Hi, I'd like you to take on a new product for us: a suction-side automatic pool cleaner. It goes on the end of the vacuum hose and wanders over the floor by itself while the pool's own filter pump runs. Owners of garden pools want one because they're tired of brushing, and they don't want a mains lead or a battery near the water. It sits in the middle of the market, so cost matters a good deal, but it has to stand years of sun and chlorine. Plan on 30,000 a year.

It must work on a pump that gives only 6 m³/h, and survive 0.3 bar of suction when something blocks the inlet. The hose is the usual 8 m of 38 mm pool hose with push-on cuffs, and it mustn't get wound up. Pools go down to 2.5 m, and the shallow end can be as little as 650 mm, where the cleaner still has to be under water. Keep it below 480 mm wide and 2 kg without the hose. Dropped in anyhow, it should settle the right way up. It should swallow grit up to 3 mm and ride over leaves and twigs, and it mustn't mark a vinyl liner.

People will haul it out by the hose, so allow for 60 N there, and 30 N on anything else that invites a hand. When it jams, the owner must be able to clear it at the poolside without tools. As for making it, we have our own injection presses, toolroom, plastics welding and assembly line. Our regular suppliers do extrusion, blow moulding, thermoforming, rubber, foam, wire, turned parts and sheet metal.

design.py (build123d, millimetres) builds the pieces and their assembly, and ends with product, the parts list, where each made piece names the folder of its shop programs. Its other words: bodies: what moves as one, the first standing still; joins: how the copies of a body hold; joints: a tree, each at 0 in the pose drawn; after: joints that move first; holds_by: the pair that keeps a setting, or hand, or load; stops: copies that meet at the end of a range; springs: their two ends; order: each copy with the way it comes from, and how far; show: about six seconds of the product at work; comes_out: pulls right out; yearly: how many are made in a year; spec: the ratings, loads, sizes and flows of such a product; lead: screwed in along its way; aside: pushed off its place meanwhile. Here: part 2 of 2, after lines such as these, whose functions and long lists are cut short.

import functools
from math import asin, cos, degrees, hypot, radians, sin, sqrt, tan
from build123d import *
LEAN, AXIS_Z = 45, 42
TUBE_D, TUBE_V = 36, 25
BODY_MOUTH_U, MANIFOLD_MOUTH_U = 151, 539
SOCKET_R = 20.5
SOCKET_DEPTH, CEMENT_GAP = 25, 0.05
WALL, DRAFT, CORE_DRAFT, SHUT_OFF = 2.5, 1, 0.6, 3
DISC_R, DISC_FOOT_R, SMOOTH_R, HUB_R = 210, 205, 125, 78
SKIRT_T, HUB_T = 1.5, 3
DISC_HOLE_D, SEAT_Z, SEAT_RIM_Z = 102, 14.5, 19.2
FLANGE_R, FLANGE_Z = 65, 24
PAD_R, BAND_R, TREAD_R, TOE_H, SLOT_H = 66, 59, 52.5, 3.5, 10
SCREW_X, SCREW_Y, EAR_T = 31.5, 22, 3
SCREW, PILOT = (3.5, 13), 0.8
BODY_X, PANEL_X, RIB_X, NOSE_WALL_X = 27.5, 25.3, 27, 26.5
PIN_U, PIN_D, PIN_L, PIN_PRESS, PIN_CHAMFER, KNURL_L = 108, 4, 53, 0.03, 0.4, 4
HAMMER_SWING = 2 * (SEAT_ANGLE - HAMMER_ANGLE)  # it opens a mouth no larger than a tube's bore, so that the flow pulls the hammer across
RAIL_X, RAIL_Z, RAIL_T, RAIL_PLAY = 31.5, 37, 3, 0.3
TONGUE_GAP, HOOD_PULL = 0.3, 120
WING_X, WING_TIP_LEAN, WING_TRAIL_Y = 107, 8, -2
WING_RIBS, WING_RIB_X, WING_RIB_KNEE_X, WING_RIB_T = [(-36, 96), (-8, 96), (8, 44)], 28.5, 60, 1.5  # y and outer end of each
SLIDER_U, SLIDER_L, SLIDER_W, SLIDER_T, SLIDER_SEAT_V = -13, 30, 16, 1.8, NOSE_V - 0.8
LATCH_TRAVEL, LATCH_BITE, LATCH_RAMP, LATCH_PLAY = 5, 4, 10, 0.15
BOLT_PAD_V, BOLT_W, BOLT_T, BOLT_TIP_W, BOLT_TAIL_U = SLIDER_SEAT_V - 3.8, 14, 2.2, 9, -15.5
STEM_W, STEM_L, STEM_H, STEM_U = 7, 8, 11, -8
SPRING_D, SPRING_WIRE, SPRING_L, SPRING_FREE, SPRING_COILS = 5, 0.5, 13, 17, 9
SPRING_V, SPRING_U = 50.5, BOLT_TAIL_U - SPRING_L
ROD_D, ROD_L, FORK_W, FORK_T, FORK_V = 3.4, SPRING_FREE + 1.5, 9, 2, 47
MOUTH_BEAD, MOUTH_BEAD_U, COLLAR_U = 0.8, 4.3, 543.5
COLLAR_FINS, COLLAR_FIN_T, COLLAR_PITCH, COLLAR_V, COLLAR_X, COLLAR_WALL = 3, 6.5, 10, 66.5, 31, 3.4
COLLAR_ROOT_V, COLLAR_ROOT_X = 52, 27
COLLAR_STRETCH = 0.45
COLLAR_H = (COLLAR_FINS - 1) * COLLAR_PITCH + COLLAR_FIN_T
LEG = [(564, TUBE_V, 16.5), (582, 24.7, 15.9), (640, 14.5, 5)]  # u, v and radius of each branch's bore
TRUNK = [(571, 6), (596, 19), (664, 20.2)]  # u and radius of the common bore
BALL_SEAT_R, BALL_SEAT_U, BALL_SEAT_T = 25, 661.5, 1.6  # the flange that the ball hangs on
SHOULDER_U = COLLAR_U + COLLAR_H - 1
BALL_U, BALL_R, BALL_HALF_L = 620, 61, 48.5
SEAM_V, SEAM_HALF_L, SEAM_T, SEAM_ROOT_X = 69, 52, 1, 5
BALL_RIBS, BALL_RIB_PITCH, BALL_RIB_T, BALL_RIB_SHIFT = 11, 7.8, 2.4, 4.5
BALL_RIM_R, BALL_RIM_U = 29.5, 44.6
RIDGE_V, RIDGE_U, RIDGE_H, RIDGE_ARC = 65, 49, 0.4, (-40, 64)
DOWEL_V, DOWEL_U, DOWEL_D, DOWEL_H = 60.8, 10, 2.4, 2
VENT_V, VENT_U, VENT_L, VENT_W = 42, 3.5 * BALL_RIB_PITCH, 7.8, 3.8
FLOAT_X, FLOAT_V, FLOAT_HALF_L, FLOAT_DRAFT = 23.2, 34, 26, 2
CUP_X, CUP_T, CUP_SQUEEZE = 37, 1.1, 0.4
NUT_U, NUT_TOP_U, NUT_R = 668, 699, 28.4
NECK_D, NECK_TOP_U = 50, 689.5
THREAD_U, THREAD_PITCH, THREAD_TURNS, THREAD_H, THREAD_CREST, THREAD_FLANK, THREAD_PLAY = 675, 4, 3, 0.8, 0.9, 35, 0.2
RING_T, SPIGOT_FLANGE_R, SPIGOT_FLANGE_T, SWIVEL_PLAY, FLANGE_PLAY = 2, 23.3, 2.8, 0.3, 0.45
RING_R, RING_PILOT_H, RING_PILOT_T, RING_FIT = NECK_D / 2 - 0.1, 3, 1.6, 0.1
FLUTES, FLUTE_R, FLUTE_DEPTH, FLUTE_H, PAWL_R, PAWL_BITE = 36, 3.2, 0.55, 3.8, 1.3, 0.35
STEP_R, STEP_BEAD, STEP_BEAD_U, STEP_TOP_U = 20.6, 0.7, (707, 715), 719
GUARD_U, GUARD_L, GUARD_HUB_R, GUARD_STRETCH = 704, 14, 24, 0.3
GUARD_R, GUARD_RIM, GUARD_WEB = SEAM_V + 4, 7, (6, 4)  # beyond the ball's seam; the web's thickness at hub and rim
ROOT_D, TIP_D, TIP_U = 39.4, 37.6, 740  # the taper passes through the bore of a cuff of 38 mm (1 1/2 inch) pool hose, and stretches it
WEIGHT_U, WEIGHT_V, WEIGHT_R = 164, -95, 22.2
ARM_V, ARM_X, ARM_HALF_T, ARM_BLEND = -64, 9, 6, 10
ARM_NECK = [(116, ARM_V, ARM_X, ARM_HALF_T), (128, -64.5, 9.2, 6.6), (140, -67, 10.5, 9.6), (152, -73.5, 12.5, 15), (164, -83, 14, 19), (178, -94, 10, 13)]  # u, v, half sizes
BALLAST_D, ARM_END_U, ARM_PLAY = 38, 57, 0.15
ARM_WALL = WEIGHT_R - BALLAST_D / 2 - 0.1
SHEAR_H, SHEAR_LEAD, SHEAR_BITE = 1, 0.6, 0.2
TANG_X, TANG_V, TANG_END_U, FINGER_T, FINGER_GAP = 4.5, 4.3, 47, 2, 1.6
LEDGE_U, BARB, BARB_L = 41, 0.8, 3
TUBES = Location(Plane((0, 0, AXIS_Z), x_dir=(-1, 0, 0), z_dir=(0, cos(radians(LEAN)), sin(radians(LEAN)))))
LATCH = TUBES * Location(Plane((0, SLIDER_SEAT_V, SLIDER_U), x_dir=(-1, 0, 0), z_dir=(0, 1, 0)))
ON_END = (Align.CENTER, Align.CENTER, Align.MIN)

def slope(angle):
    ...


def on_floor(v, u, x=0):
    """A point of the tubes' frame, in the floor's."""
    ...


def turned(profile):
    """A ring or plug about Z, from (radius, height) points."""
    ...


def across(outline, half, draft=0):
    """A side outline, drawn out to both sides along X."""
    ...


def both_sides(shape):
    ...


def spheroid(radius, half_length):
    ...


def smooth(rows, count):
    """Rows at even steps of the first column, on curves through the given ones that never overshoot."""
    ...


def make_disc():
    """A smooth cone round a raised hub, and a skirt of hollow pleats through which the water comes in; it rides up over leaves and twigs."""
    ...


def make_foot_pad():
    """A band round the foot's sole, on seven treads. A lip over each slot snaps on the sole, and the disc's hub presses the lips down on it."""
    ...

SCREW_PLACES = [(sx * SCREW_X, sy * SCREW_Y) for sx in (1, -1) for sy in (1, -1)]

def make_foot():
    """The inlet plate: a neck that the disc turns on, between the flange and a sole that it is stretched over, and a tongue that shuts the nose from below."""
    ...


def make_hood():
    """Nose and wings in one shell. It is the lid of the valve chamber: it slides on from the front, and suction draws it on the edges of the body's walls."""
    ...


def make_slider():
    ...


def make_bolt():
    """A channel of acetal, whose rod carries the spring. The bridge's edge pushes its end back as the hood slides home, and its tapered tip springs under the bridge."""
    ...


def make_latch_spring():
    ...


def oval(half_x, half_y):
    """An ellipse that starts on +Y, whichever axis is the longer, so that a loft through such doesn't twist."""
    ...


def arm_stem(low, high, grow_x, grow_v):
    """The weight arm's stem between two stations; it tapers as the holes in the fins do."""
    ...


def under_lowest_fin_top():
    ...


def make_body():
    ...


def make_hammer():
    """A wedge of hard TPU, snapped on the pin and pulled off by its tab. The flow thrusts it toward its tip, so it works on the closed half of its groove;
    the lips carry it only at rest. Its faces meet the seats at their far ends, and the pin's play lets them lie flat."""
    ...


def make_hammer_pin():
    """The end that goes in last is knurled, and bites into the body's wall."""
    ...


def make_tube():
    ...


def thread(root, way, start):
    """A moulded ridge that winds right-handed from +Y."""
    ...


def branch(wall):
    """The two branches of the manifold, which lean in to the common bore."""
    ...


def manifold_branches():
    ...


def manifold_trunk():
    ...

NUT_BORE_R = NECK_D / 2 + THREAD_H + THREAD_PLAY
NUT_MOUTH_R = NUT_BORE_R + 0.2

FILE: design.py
def pawl():
    """A rib at the neck's root. Two of them click through the flutes in the nut's mouth in its last turn, and keep it from working loose."""
    crest, low, high = NUT_MOUTH_R + PAWL_BITE, NUT_U + 0.4 - MANIFOLD_MOUTH_U, NUT_U + FLUTE_H - 0.2 - MANIFOLD_MOUTH_U
    with BuildPart() as rib:
        with BuildSketch(Plane.XY.offset(low)):
            with Locations((crest - PAWL_R, 0)):
                Circle(PAWL_R)
            Polygon((NECK_D / 2 - 3, -PAWL_R - 0.3), (crest - PAWL_R, -PAWL_R), (crest - PAWL_R, PAWL_R), (NECK_D / 2 - 3, PAWL_R + 0.3), align=None)
        extrude(amount=high - low)
        add(turned([(crest + 1, high - 1.8), (crest + 1, high + 1), (crest - 1.8, high + 1)]), mode=Mode.SUBTRACT)  # lead-in
    return rib.part


@functools.cache
def manifold_outside():
    wall, at = WALL + 0.2, lambda rows: [(r, u - MANIFOLD_MOUTH_U) for u, r in rows]
    shoulder, r = SHOULDER_U - MANIFOLD_MOUTH_U, NECK_D / 2
    with BuildPart() as manifold:
        with Locations((0, TUBE_V), (0, -TUBE_V)):
            add(turned([(0, 0), (SOCKET_R, 0), (SOCKET_R + MOUTH_BEAD, 1.5), (SOCKET_R + MOUTH_BEAD, MOUTH_BEAD_U), (SOCKET_R, MOUTH_BEAD_U + 0.15), (SOCKET_R, shoulder - 3), (SOCKET_R - 3, shoulder), (0, shoulder)]))
        add(branch(wall))
        add(turned(at([(TRUNK[0][0] - wall, 0), (TRUNK[0][0] - wall + 0.3, TRUNK[0][1] + 1.5), (TRUNK[1][0] - 0.6, TRUNK[1][1] + wall), (NUT_U - 0.5, TRUNK[2][1] + wall), (NUT_U + 2, r), (NECK_TOP_U - 0.3, r), (NECK_TOP_U, r - 0.3), (NECK_TOP_U, 0)])))
        with Locations((0, 0, COLLAR_U + COLLAR_WALL + 1 - MANIFOLD_MOUTH_U)):  # web between the sockets
            Box(WALL, 2 * (TUBE_V - SOCKET_R) + 6, 30, align=ON_END)
        add(turned(at([(BALL_SEAT_U - BALL_SEAT_T - 0.2, 0), (BALL_SEAT_U - BALL_SEAT_T, BALL_SEAT_R), (BALL_SEAT_U, BALL_SEAT_R), (BALL_SEAT_U + 0.8, TRUNK[2][1] + WALL), (BALL_SEAT_U + 0.8, 0)])))
        add(thread(r, 1, THREAD_U - MANIFOLD_MOUTH_U))
        add(both_sides(pawl()))
    return manifold.part


@functools.cache
def make_manifold():
    with BuildPart() as manifold:
        add(manifold_outside())
        add(manifold_branches(), mode=Mode.SUBTRACT)
        add(manifold_trunk(), mode=Mode.SUBTRACT)
    return manifold.part


def stadium(radius, u0, u1, draft=0):
    """A prism round both sockets."""
    with BuildPart() as prism:
        with BuildSketch(Plane.XY.offset(u0)):
            SlotCenterToCenter(2 * TUBE_V, 2 * radius, rotation=90)
        extrude(amount=u1 - u0, taper=draft)
    return prism.part


@functools.cache
def collar_room():
    with BuildPart() as room:
        add(stadium(SOCKET_R + 0.4, COLLAR_H, COLLAR_WALL, CORE_DRAFT))
        with Locations((0, TUBE_V), (0, -TUBE_V)):
            Cylinder(SOCKET_R - COLLAR_STRETCH, COLLAR_WALL, align=ON_END)
    return room.part


@functools.cache
def collar_outside():
    half = COLLAR_FIN_T / 2
    with BuildPart() as fin:
        with BuildSketch(Plane.YZ) as section:
            Polygon((0, -half), (COLLAR_V, 0.7 - half), (COLLAR_V, half - 0.7), (0, half), align=None)
            fillet(section.vertices().group_by(Axis.X)[-1], half - 0.8)
        revolve(axis=Axis.Z)
        scale(by=(COLLAR_X / COLLAR_V, 1, 1))
    with BuildPart() as collar:
        add(stadium(SOCKET_R + COLLAR_WALL, 1, COLLAR_H - 1))
        with Locations((0, TUBE_V), (0, -TUBE_V)):  # these rings lie behind the sockets' beads
            Cylinder(SOCKET_R + 2, half, align=ON_END)
        with BuildSketch(Plane.XY.offset(half)):
            Ellipse(COLLAR_ROOT_X, COLLAR_ROOT_V)
        extrude(amount=COLLAR_H - COLLAR_FIN_T)
        with Locations([(0, 0, half + k * COLLAR_PITCH) for k in range(COLLAR_FINS)]):
            add(fin.part)
    return collar.part


def make_collar():
    """A soft bumper: a sleeve round the manifold's sockets, with three oval fins."""
    with BuildPart() as collar:
        add(collar_outside())
        add(collar_room(), mode=Mode.SUBTRACT)
    return collar.part


SKIRT_U, SKIRT_R = COLLAR_U + COLLAR_H + 0.2 - BALL_U, LEG[0][2] + WALL + 0.4


def float_plan(x, grow=0):
    """The half axes of a float's outline, which narrows toward the dome."""
    return [half + grow - (x - FLOAT_X) * slope(FLOAT_DRAFT) for half in (FLOAT_V, FLOAT_HALF_L)]


def float_cup():
    """A rim inside the dome, which the float is pressed into before the shells are closed."""
    with BuildPart() as cup:
        for grows, mode in (((CUP_T, CUP_T + (BALL_R - CUP_X) * slope(FLOAT_DRAFT + DRAFT)), Mode.ADD), ((0, 0), Mode.SUBTRACT)):
            for x, grow in zip((CUP_X, BALL_R), grows):
                with BuildSketch(Plane.YZ.offset(x)):
                    Ellipse(*float_plan(x, grow - CUP_SQUEEZE))
            loft(ruled=True, mode=mode)
    return cup.part


@functools.cache
def ball_room():
    """The ball floods: water comes in at the skirt's waist, and air leaves by a slot between two ribs at its highest point."""
    with BuildPart() as room:
        add(spheroid(BALL_R - WALL, BALL_HALF_L - WALL))
        add(float_cup(), mode=Mode.SUBTRACT)
        add(stadium(SKIRT_R, SKIRT_U - 5, -20))
        with Locations((0, 0, 30)):
            Cylinder(TRUNK[2][1] + WALL + 0.5, 30, align=ON_END)
        with BuildSketch(Plane.YZ.offset(SEAM_ROOT_X)):
            with Locations((VENT_V, VENT_U)):
                SlotOverall(VENT_L, VENT_W)
        extrude(amount=35, taper=DRAFT)
    return room.part


@functools.cache
def ball_outside():
    top = NUT_U - 0.3 - BALL_U
    with BuildPart() as ball:
        add(spheroid(BALL_R, BALL_HALF_L))
        add(stadium(SKIRT_R + 2, SKIRT_U, -20))
        with Locations((0, 0, 30)):
            Cylinder(TRUNK[2][1] + 2 * WALL + 0.5, top - 30 + 1, align=ON_END)
        add(turned([(0, BALL_RIM_U - 3), (BALL_RIM_R - 6, BALL_RIM_U - 1.5), (BALL_RIM_R, BALL_RIM_U), (BALL_RIM_R, top + 1), (0, top + 1)]))  # a rim under the nut
        for x, v, u in [(-1, SEAM_V, SEAM_HALF_L), (SEAM_T, SEAM_V - 0.1, SEAM_HALF_L - 0.1), (2.2, SEAM_V - 3, SEAM_HALF_L - 2), (SEAM_ROOT_X, BALL_R - 1, BALL_HALF_L - 1)]:  # the welded seam stands proud
            with BuildSketch(Plane.YZ.offset(x)):
                Ellipse(v, u)
        loft(ruled=True)
        for k in range(BALL_RIBS):
            u, half = (k - (BALL_RIBS - 1) / 2) * BALL_RIB_PITCH, BALL_RIB_T / 2
            r = BALL_R * sqrt(1 - ((abs(u) + half) / BALL_HALF_L) ** 2) - 1.5
            with BuildSketch(Plane.XZ.shift_origin((BALL_RIB_SHIFT, 0, u))) as rib:
                Polygon((0, -half - 0.8), (r - 14, -half - 0.8), (r, -half), (r, half), (r - 14, half + 0.8), (0, half + 0.8), align=None)
                fillet(rib.vertices().group_by(Axis.X)[-1], half - 0.2)
            revolve(axis=Axis((BALL_RIB_SHIFT, 0, 0), (0, 0, 1)))
        with BuildSketch(Plane.XZ):
            Polygon((0, SKIRT_U), (80, SKIRT_U + 80 * slope(SHUT_OFF)), (80, top - 80 * slope(SHUT_OFF)), (0, top), align=None)
        extrude(amount=80, both=True, mode=Mode.INTERSECT)
    return ball.part


def ball_pegs():
    """Two pegs, and the energy director: a ridge along one half of the seam, which melts into the twin's flat land."""
    with BuildPart() as pegs:
        with Locations([Plane.YZ.location * Pos(DOWEL_V, u, -DOWEL_H) for u in (DOWEL_U, -DOWEL_U)]):
            Cone(DOWEL_D / 2 - 0.2, DOWEL_D / 2, DOWEL_H, align=ON_END)
        seam = Edge.make_ellipse(RIDGE_V, RIDGE_U, Plane.YZ, *RIDGE_ARC)
        with BuildSketch(Plane(seam @ 0, x_dir=(-1, 0, 0), z_dir=seam % 0)):
            Polygon((0, -RIDGE_H), (RIDGE_H, 0), (0, RIDGE_H), align=None)
        sweep(path=seam)
    return pegs.part


def ball_holes():
    with BuildPart() as holes:
        with Locations([Plane.YZ.location * Pos(-DOWEL_V, u) for u in (DOWEL_U, -DOWEL_U)]):
            Cone(DOWEL_D / 2 + 0.1, DOWEL_D / 2 - 0.1, DOWEL_H + 0.3, align=ON_END)
    return holes.part


def make_ball_shell():
    """Half of the ball; its two pegs enter the holes of its twin."""
    with BuildPart() as shell:
        add(ball_outside())
        add(ball_room(), mode=Mode.SUBTRACT)
        add(ball_pegs())
        add(ball_holes(), mode=Mode.SUBTRACT)
    return shell.part


def make_float():
    """Closed-cell foam, pressed into a shell's cup."""
    with BuildPart() as lens:
        for x in (FLOAT_X, BALL_R):
            with BuildSketch(Plane.YZ.offset(x)):
                Ellipse(*float_plan(x))
        loft(ruled=True)
        add(spheroid(BALL_R - WALL - 0.1, BALL_HALF_L - WALL - 0.1), mode=Mode.INTERSECT)
    return lens.part


FLANGE_U = NECK_TOP_U + RING_T
LIP_U, LIP_R = FLANGE_U + SPIGOT_FLANGE_T + SWIVEL_PLAY, STEP_R + STEP_BEAD + SWIVEL_PLAY


def make_swivel_ring():
    """The thrust bearing and seal of the swivel. Its skirt centres it in the neck, and its pilot centres the spigot."""
    skirt, pilot, top = NECK_D / 2 - WALL - RING_FIT, STEP_R - WALL - SWIVEL_PLAY, RING_T + RING_PILOT_H
    with BuildPart() as ring:
        with BuildSketch(Plane.XZ):
            with BuildLine():
                Polyline((RING_R, 0), (RING_R, RING_T), (pilot, RING_T), (pilot - 0.05, top - 0.6), (pilot - 0.65, top), (pilot - RING_PILOT_T + 0.1, top), (pilot - RING_PILOT_T, 0), (skirt - RING_PILOT_T, 0),
                         (skirt - RING_PILOT_T + 0.1, -RING_PILOT_H), (skirt - 0.65, -RING_PILOT_H), (skirt - 0.05, 0.6 - RING_PILOT_H), (skirt, 0), close=True)
            make_face()
        revolve(axis=Axis.Z)
    return ring.part


def make_swivel_nut():
    """Its inner step clamps the ring, its lip leaves the spigot's flange free to turn, and the flutes in its mouth catch on the neck's pawls."""
    bore, room, top, step = NUT_BORE_R, SPIGOT_FLANGE_R + FLANGE_PLAY, NUT_TOP_U - NUT_U, FLANGE_U - NUT_U
    bearing = THREAD_CREST + (THREAD_H - THREAD_PLAY) * slope(THREAD_FLANK) + 0.02  # its ridge lies this far under the neck's, flank on flank
    with BuildPart() as nut:
        with BuildSketch(Plane.XZ) as section:
            with BuildLine():
                Polyline((bore + 0.7, 0), (NUT_R, 0), (NUT_R - 0.3, top - 4.5), (LIP_R + 1.4, top), (LIP_R + 0.15, top), (LIP_R, LIP_U - NUT_U), (room, LIP_U - NUT_U), (room + 0.1, step), (bore - 0.15, step), (NUT_MOUTH_R, FLUTE_H + 0.2), (NUT_MOUTH_R + 0.03, 0.6), close=True)
            make_face()
            fillet(section.vertices().filter_by(lambda p: abs(p.Y - top + 4.5) < 0.01 and p.X > bore), 4)
        revolve(axis=Axis.Z)
        add(thread(bore, -1, THREAD_U - NUT_U - bearing))
        with PolarLocations(NUT_MOUTH_R + FLUTE_DEPTH - FLUTE_R, FLUTES):
            Cone(FLUTE_R + 0.05, FLUTE_R, FLUTE_H, align=ON_END, mode=Mode.SUBTRACT)
    return nut.part


def spigot_bore():
    step, tip = STEP_TOP_U - FLANGE_U, TIP_U - FLANGE_U
    return [(TIP_D / 2 - 2.2, tip), (ROOT_D / 2 - WALL, step - 1), (STEP_R - WALL - 0.3, step - 5), (STEP_R - WALL, 0)]


def make_hose_spigot():
    step, tip = STEP_TOP_U - FLANGE_U, TIP_U - FLANGE_U
    with BuildPart() as spigot:
        with BuildSketch(Plane.XZ):
            with BuildLine():
                Polyline(*spigot_bore(), (SPIGOT_FLANGE_R, 0), (SPIGOT_FLANGE_R, SPIGOT_FLANGE_T - 0.2), (STEP_R, SPIGOT_FLANGE_T), (STEP_R, step - 1), (ROOT_D / 2, step), (TIP_D / 2, tip - 0.8), (TIP_D / 2 - 0.8, tip), close=True)
            make_face()
            with Locations([(STEP_R + STEP_BEAD - 1.5, u - FLANGE_U) for u in STEP_BEAD_U]):
                Ellipse(1.5, 2.6)
        revolve(axis=Axis.Z)
    return spigot.part


def make_guard():
    """A soft wheel, stretched over the beads of the spigot's step. It meets a wall before the nut and the ball can, and turns with the hose."""
    crest, waist = STEP_R + STEP_BEAD - GUARD_STRETCH, STEP_R - GUARD_STRETCH
    low, high = [u - GUARD_U for u in STEP_BEAD_U]
    root, tip = [t / 2 for t in GUARD_WEB]
    mid, rim = GUARD_L / 2, GUARD_R - GUARD_RIM / 2
    with BuildPart() as guard:
        with BuildSketch(Plane.XZ):
            with BuildLine():
                Polyline((crest + 0.1, 0), (GUARD_HUB_R - 0.2, 0), (GUARD_HUB_R, mid - root), (rim, mid - tip), (rim, mid + tip), (GUARD_HUB_R, mid + root), (GUARD_HUB_R - 0.2, GUARD_L), (crest + 0.1, GUARD_L),
                         (crest, high - 1.2), (waist, high - 2.6), (waist, low + 2.6), (crest, low + 1.2), close=True)
            make_face()
            with Locations((rim, mid)):
                Circle(GUARD_RIM / 2)
        revolve(axis=Axis.Z)
    return guard.part


# ---------------------------------------------------------------- weight arm, about the ballast's centre

WEIGHT = TUBES * Pos(0, WEIGHT_V, WEIGHT_U)
FROM_WEIGHT = Pos(0, -WEIGHT_V, -WEIGHT_U)


@functools.cache
def arm(wall):
    """Stem, neck and ball: their outside, or with a wall their hollow."""
    with BuildPart() as club:
        for u, v, half_x, half_v in smooth(ARM_NECK, 9)[: 8 if wall else 9]:
            with BuildSketch(Plane.XY.shift_origin((0, v - WEIGHT_V, 0)).offset(u - WEIGHT_U)):
                add(oval(half_x - wall, half_v - wall * 1.1))
        loft()
        add(arm_stem(ARM_END_U + 1.6 * wall, ARM_NECK[0][0], -wall, -wall * 1.1).moved(FROM_WEIGHT))
        Sphere(WEIGHT_R - wall)
        if not wall:
            fillet(club.faces().filter_by(GeomType.SPHERE).edges().filter_by(GeomType.BSPLINE), ARM_BLEND)
    return club.part


def tang():
    """It ends the stem: a stiff leg in the lowest fin, and a springy finger whose barb hooks under that fin."""
    back, hook, tip, root = TANG_V - FINGER_T, LEDGE_U - 0.1, TANG_V + ARM_PLAY + BARB, ARM_END_U - 0.8
    leg = [(-TANG_V, ARM_END_U + 3), (-TANG_V, TANG_END_U + 1), (1 - TANG_V, TANG_END_U), (back - FINGER_GAP, TANG_END_U), (back - FINGER_GAP, root)]
    finger = [(back, root), (back, hook - BARB_L), (TANG_V - 0.6, hook - BARB_L), (tip, hook - 0.6), (tip, hook), (TANG_V, hook), (TANG_V, ARM_END_U + 3)]
    return across([(ARM_V + v, u) for v, u in leg + finger], TANG_X, CORE_DRAFT)


def seam_face(wall):
    """The arm's section at its seam, so far inside its skin."""
    with BuildPart() as club:
        add(arm(wall))
        split(bisect_by=Plane.YZ)
    return club.faces().filter_by(Plane.YZ).sort_by(SortBy.AREA)[-1]


def arm_half(tongue):
    """Of tough PP, so that a drop bends the stem and doesn't break it. The halves meet in a shear joint: a tongue with a lead-in on one, which melts into a rebate in the other."""
    with BuildPart() as half:
        add(arm(0))
        add(under_lowest_fin_top().moved(FROM_WEIGHT), mode=Mode.SUBTRACT)  # the stem's heel stands on the lowest fin
        add(tang().moved(FROM_WEIGHT))
        split(bisect_by=Plane.YZ)
        if tongue:
            extrude(seam_face(ARM_WALL / 2 + 0.1), SHEAR_H + SHEAR_LEAD, dir=(-1, 0, 0))
            extrude(seam_face(ARM_WALL / 2 - SHEAR_BITE), SHEAR_H, dir=(-1, 0, 0))
        else:
            extrude(seam_face(ARM_WALL / 2), SHEAR_H + SHEAR_LEAD + 0.2, dir=(1, 0, 0), mode=Mode.SUBTRACT)
        add(arm(ARM_WALL), mode=Mode.SUBTRACT)
    return half.part


def make_right_arm_shell():
    with BuildPart() as shell:
        add(arm_half(tongue=True).mirror(Plane.YZ))
    return shell.part


def make_left_arm_shell():
    with BuildPart() as shell:
        add(arm_half(tongue=False))
    return shell.part


def make_ballast():
    with BuildPart() as ball:
        Sphere(BALLAST_D / 2)
    return ball.part


def tapping_screw(d, length):
    """A pan head screw for plastics, stainless."""
    return turned([(0, -length), (0.1 * d, -length), (d / 2, 0.8 * d - length), (d / 2, 0), (0.945 * d, 0), (0.945 * d, 0.48 * d), (0.63 * d, 0.83 * d), (0, 0.83 * d)])


def make_foot_screw():
    return tapping_screw(*SCREW)


def make_bolt_screw():
    return tapping_screw(*SCREW)


if __name__ == "__main__":
    tube, shell, foam, screw = make_tube(), make_ball_shell(), make_float(), make_foot_screw()
    assembly = Compound(children=[
        TUBES * make_body(),  # Body-1
        Location() * make_foot(),  # Foot-1
        *[Pos(x, y, FLANGE_Z + EAR_T) * screw for x, y in SCREW_PLACES],  # Foot screw
        Location() * make_disc(),  # Disc-1
        Location() * make_foot_pad(),  # Foot pad-1
        TUBES * Pos(BODY_X - PIN_L, 0, PIN_U) * Rot(0, 90, 0) * make_hammer_pin(),  # Hammer pin-1
        TUBES * Pos(0, 0, PIN_U) * Rot(-HAMMER_SWING / 2, 0, 0) * make_hammer(),  # Hammer-1
        Location() * make_hood(),  # Hood-1
        LATCH * make_slider(),  # Slider-1
        LATCH * make_bolt(),  # Bolt-1
        LATCH * Pos(0, STEM_U - SLIDER_U, -STEM_H - BOLT_T) * Rot(180, 0, 0) * make_bolt_screw(),  # Bolt screw-1
        TUBES * Pos(0, SPRING_V, SPRING_U) * make_latch_spring(),  # Latch spring-1
        *[TUBES * Pos(0, v, BODY_MOUTH_U - SOCKET_DEPTH) * tube for v in (TUBE_V, -TUBE_V)],  # Tube
        TUBES * Pos(0, 0, MANIFOLD_MOUTH_U) * make_manifold(),  # Manifold-1
        TUBES * Pos(0, 0, COLLAR_U) * make_collar(),  # Collar-1
        *[TUBES * Pos(0, 0, BALL_U) * Rot(0, 0, turn) * shell for turn in (0, 180)],  # Ball shell
        *[TUBES * Pos(0, 0, BALL_U) * Rot(0, 0, turn) * foam for turn in (0, 180)],  # Float
        TUBES * Pos(0, 0, NECK_TOP_U) * make_swivel_ring(),  # Swivel ring-1
        TUBES * Pos(0, 0, FLANGE_U) * make_hose_spigot(),  # Hose spigot-1
        TUBES * Pos(0, 0, NUT_U) * make_swivel_nut(),  # Swivel nut-1
        TUBES * Pos(0, 0, GUARD_U) * make_guard(),  # Guard-1
        WEIGHT * make_right_arm_shell(),  # Right arm shell-1
        WEIGHT * make_left_arm_shell(),  # Left arm shell-1
        WEIGHT * make_ballast(),  # Ballast-1
    ])

WHITE, BLUE, DISC_BLUE = "#f4f4f4 plastic", "#1a2f8f plastic", "#0b3a82 plastic"
UP, DOWN, FRONT = [0, 0, 1], [0, 0, -1], [0, -1, 0]
ALONG, BACK = [[0, way * cos(radians(LEAN)), way * sin(radians(LEAN))] for way in (1, -1)]
OUTWARD, INWARD = [[0, -way * sin(radians(LEAN)), way * cos(radians(LEAN))] for way in (1, -1)]


def made(name, material, finish):
    return {name: {"folder": name.lower().replace(" ", "_"), "material": material, "finish": finish}}


# The pool's pump drives it through the hose
product = {
    "name": "Suction-side automatic pool cleaner, twin tubes with hammer valve",
    "yearly": 30000,
    "pieces": {
        **made("Body", "ASA", WHITE),
        **made("Foot", "ASA", WHITE),
        **made("Disc", "TPU", DISC_BLUE),
        **made("Foot pad", "TPU", DISC_BLUE),
        **made("Hammer", "TPU", BLUE),
        **made("Hammer pin", "stainless steel 316", "stainless steel"),
        **made("Hood", "ASA", WHITE),
        **made("Slider", "acetal (POM)", WHITE),
        **made("Bolt", "acetal (POM)", WHITE),
        **made("Latch spring", "stainless steel 316", "stainless steel"),
        **made("Tube", "PVC", WHITE),
        **made("Manifold", "ASA", WHITE),
        **made("Collar", "TPE", BLUE),
        **made("Ball shell", "ASA", WHITE),
        **made("Float", "foam", "white foam"),
        **made("Swivel ring", "acetal (POM)", WHITE),
        **made("Hose spigot", "ASA", BLUE),
        **made("Swivel nut", "PP", BLUE),
        **made("Guard", "TPE", BLUE),
        **made("Right arm shell", "PP", BLUE),
        **made("Left arm shell", "PP", BLUE),
        "Ballast": {"bought": f"BALL {BALLAST_D}", "material": "stainless steel 316", "finish": "stainless steel"},
        "Foot screw": {"bought": "TAPPING {}x{}".format(*SCREW), "material": "stainless steel 316", "finish": "stainless steel"},
        "Bolt screw": {"bought": "TAPPING {}x{}".format(*SCREW), "material": "stainless steel 316", "finish": "stainless steel"},
    },
    "bodies": {
        "body": ["Body-1"],
        "disc": ["Disc-1"],
        "hammer": ["Hammer-1"],
        "nut": ["Swivel nut-1"],
        "spigot": ["Hose spigot-1", "Guard-1"],
        "hood": ["Hood-1", "Latch spring-1"],
        "slider": ["Slider-1", "Bolt-1", "Bolt screw-1"],
    },
    "joins": [
        ["Hammer pin-1", "Body-1", "press"],  # knurled
        ["Foot pad-1", "Foot-1", "snap"],
        *[[f"Tube-{k}", socket, "glue"] for k in (1, 2) for socket in ("Body-1", "Manifold-1")],  # solvent cement
        ["Collar-1", "Manifold-1", "press"],  # stretched on
        ["Guard-1", "Hose spigot-1", "press"],  # stretched on
        *[[f"Float-{k}", f"Ball shell-{k}", "press"] for k in (1, 2)],
        ["Ball shell-1", "Ball shell-2", "weld"],  # ultrasonic, on the energy directors
        ["Right arm shell-1", "Left arm shell-1", "weld"],  # ultrasonic, in the shear joint
        ["Right arm shell-1", "Body-1", "snap"],
        ["Left arm shell-1", "Body-1", "snap"],
    ],
    "joints": [
        {"name": "disc", "type": "hinge", "on": "body", "moves": "disc", "at": [0, 0, SEAT_Z + HUB_T / 2], "axis": [0, 0, 1]},
        {"name": "hammer", "type": "hinge", "on": "body", "moves": "hammer", "at": on_floor(0, PIN_U), "axis": [-1, 0, 0], "range": [0, HAMMER_SWING], "holds_by": "load"},
        # The nut is clicked hand-tight over its pawls, and stays so in use. The spigot turns between its lip and the ring, and would lie loose once it is off.
        {"name": "nut", "type": "screw", "on": "body", "moves": "nut", "at": on_floor(0, THREAD_U + THREAD_PITCH), "axis": ALONG, "pitch": THREAD_PITCH, "range": [0, 360 * (THREAD_TURNS + 1)], "comes_out": True, "holds_by": ["Swivel nut-1", "Manifold-1"]},
        {"name": "swivel", "type": "hinge", "on": "nut", "moves": "spigot", "at": on_floor(0, LIP_U), "axis": ALONG},
        # The rails hold the hood down, and the bolt keeps it from sliding off them.
        {"name": "hood", "type": "slide", "on": "body", "moves": "hood", "at": [0, WING_RIBS[1][0], RAIL_Z], "axis": FRONT, "range": [0, HOOD_PULL], "comes_out": True, "holds_by": ["Bolt-1", "Body-1"], "after": {"slider": LATCH_TRAVEL}},
        {"name": "slider", "type": "slide", "on": "hood", "moves": "slider", "at": on_floor(SPRING_V, STEM_U), "axis": BACK, "range": [0, LATCH_TRAVEL]},
    ],
    "stops": [
        *[{"joint": "hammer", "at": end, "between": ["Hammer-1", "Body-1"]} for end in (0, HAMMER_SWING)],
        *[{"joint": "slider", "at": end, "between": ["Slider-1", "Hood-1"]} for end in (0, LATCH_TRAVEL)],
        {"joint": "nut", "at": 0, "between": ["Swivel nut-1", "Swivel ring-1"]},
        {"joint": "hood", "at": 0, "between": ["Hood-1", "Body-1"]},
    ],
    "springs": [{"copy": "Latch spring-1", "from": ["hood", on_floor(SPRING_V, SPRING_U)], "to": ["slider", on_floor(SPRING_V, SPRING_U + SPRING_L)]}],

    "order": [
        {"group": "valve", "steps": [
            {"put": ["Body-1"]},
            {"put": ["Hammer pin-1"], "from": [-1, 0, 0], "travel": PIN_L + 10},
            {"put": ["Hammer-1"], "from": [0, -cos(radians(LEAN + HAMMER_SWING / 2)), -sin(radians(LEAN + HAMMER_SWING / 2))], "travel": 150},
            {"put": ["Foot-1"], "from": DOWN, "travel": 30},
            {"put": [f"Foot screw-{k}" for k in (1, 2, 3, 4)], "from": UP, "travel": 130},
        ]},
        {"group": "sprung bolt", "steps": [
            {"put": ["Bolt-1"]},
            {"put": ["Latch spring-1"], "from": BACK, "travel": ROD_L + 5},  # at its free length, which the rod is longer than
        ]},
        {"put": ["Hood-1"]},
        {"put": ["Slider-1"], "from": OUTWARD, "travel": 20},
        {"put": ["@sprung bolt"], "from": INWARD, "travel": 90},  # the rod's tip goes in the fork, and the bolt is pushed back until it drops over the slider's stem
        {"put": ["Bolt screw-1"], "from": INWARD, "travel": 90},
        {"put": ["@valve"], "from": [0, 1, 0], "travel": HOOD_PULL, "aside": {copy: [LATCH_TRAVEL * c for c in BACK] for copy in ("Slider-1", "Bolt-1", "Bolt screw-1")}},  # the bolt gives way on its spring
        {"put": ["Disc-1"], "from": DOWN, "travel": 30},
        {"put": ["Foot pad-1"], "from": DOWN, "travel": 30},
        {"group": "weight", "steps": [
            {"put": ["Left arm shell-1"]},
            {"put": ["Ballast-1"], "from": [1, 0, 0], "travel": 40},
            {"put": ["Right arm shell-1"], "from": [1, 0, 0], "travel": 40},
        ]},
        {"put": ["@weight"], "from": ALONG, "travel": 110},
        {"put": ["Tube-1", "Tube-2"], "from": ALONG, "travel": SOCKET_DEPTH + 10},
        *[{"group": f"ball half {k}", "steps": [
            {"put": [f"Ball shell-{k}"]},
            {"put": [f"Float-{k}"], "from": [side, 0, 0], "travel": 70},
        ]} for k, side in ((1, 1), (2, -1))],
        {"group": "head", "steps": [
            {"put": ["Manifold-1"]},
            {"put": ["Collar-1"], "from": BACK, "travel": 40},
            {"put": ["@ball half 1"], "from": [-1, 0, 0], "travel": 70},
            {"put": ["@ball half 2"], "from": [1, 0, 0], "travel": 70},
            {"put": ["Swivel ring-1"], "from": ALONG, "travel": 20},
            {"put": ["Hose spigot-1"], "from": ALONG, "travel": 20},
            {"put": ["Swivel nut-1"], "from": ALONG, "travel": 80, "lead": THREAD_PITCH, "at": on_floor(0, NUT_U)},
            {"put": ["Guard-1"], "from": ALONG, "travel": 50},
        ]},
        {"put": ["@head"], "from": ALONG, "travel": SOCKET_DEPTH + 10},
    ],
    "show": [
        *[{"move": {"hammer": HAMMER_SWING * (k % 2), "swivel": 24 * k, "disc": 6 * k}, "seconds": 0.2, "steady": True} for k in range(1, 11)],
        {"move": {"slider": LATCH_TRAVEL}, "seconds": 0.4},
        {"move": {"hood": HOOD_PULL}, "seconds": 0.8},
        *[{"move": {"hammer": HAMMER_SWING * (k % 2), "swivel": 24 * k, "disc": 6 * k}, "seconds": 0.3, "steady": True} for k in range(11, 17)],
        {"move": {"hood": 0}, "seconds": 0.8},
        {"move": {"slider": 0}, "seconds": 0.3},
    ],
    "spec": {
        "grams": 1700,
        "size": [2 * DISC_R, None, None],
        "use": "outdoor, wet",
        "depth_m": 2.5,
        "loads": [
            {"on": "Hose spigot-1", "newtons": 60, "way": ALONG, "at": on_floor(0, STEP_TOP_U)},  # hauled out by its hose, full of water
            {"on": "Hood-1", "newtons": 30, "way": UP, "at": [WING_X - 12, -12, 40]},  # picked up by a wing
            {"on": "Left arm shell-1", "newtons": 30, "way": UP, "at": on_floor(WEIGHT_V - WEIGHT_R, WEIGHT_U, -3)},  # picked up by the weight
        ],
        "flows": [{"of": "water", "bar": 0.3, "in": [0, 0, SLOT_H + 2], "out": on_floor(0, TIP_U - 5), "bore": 27}],  # suction; 6 m3/h at 3 m/s
    },
}
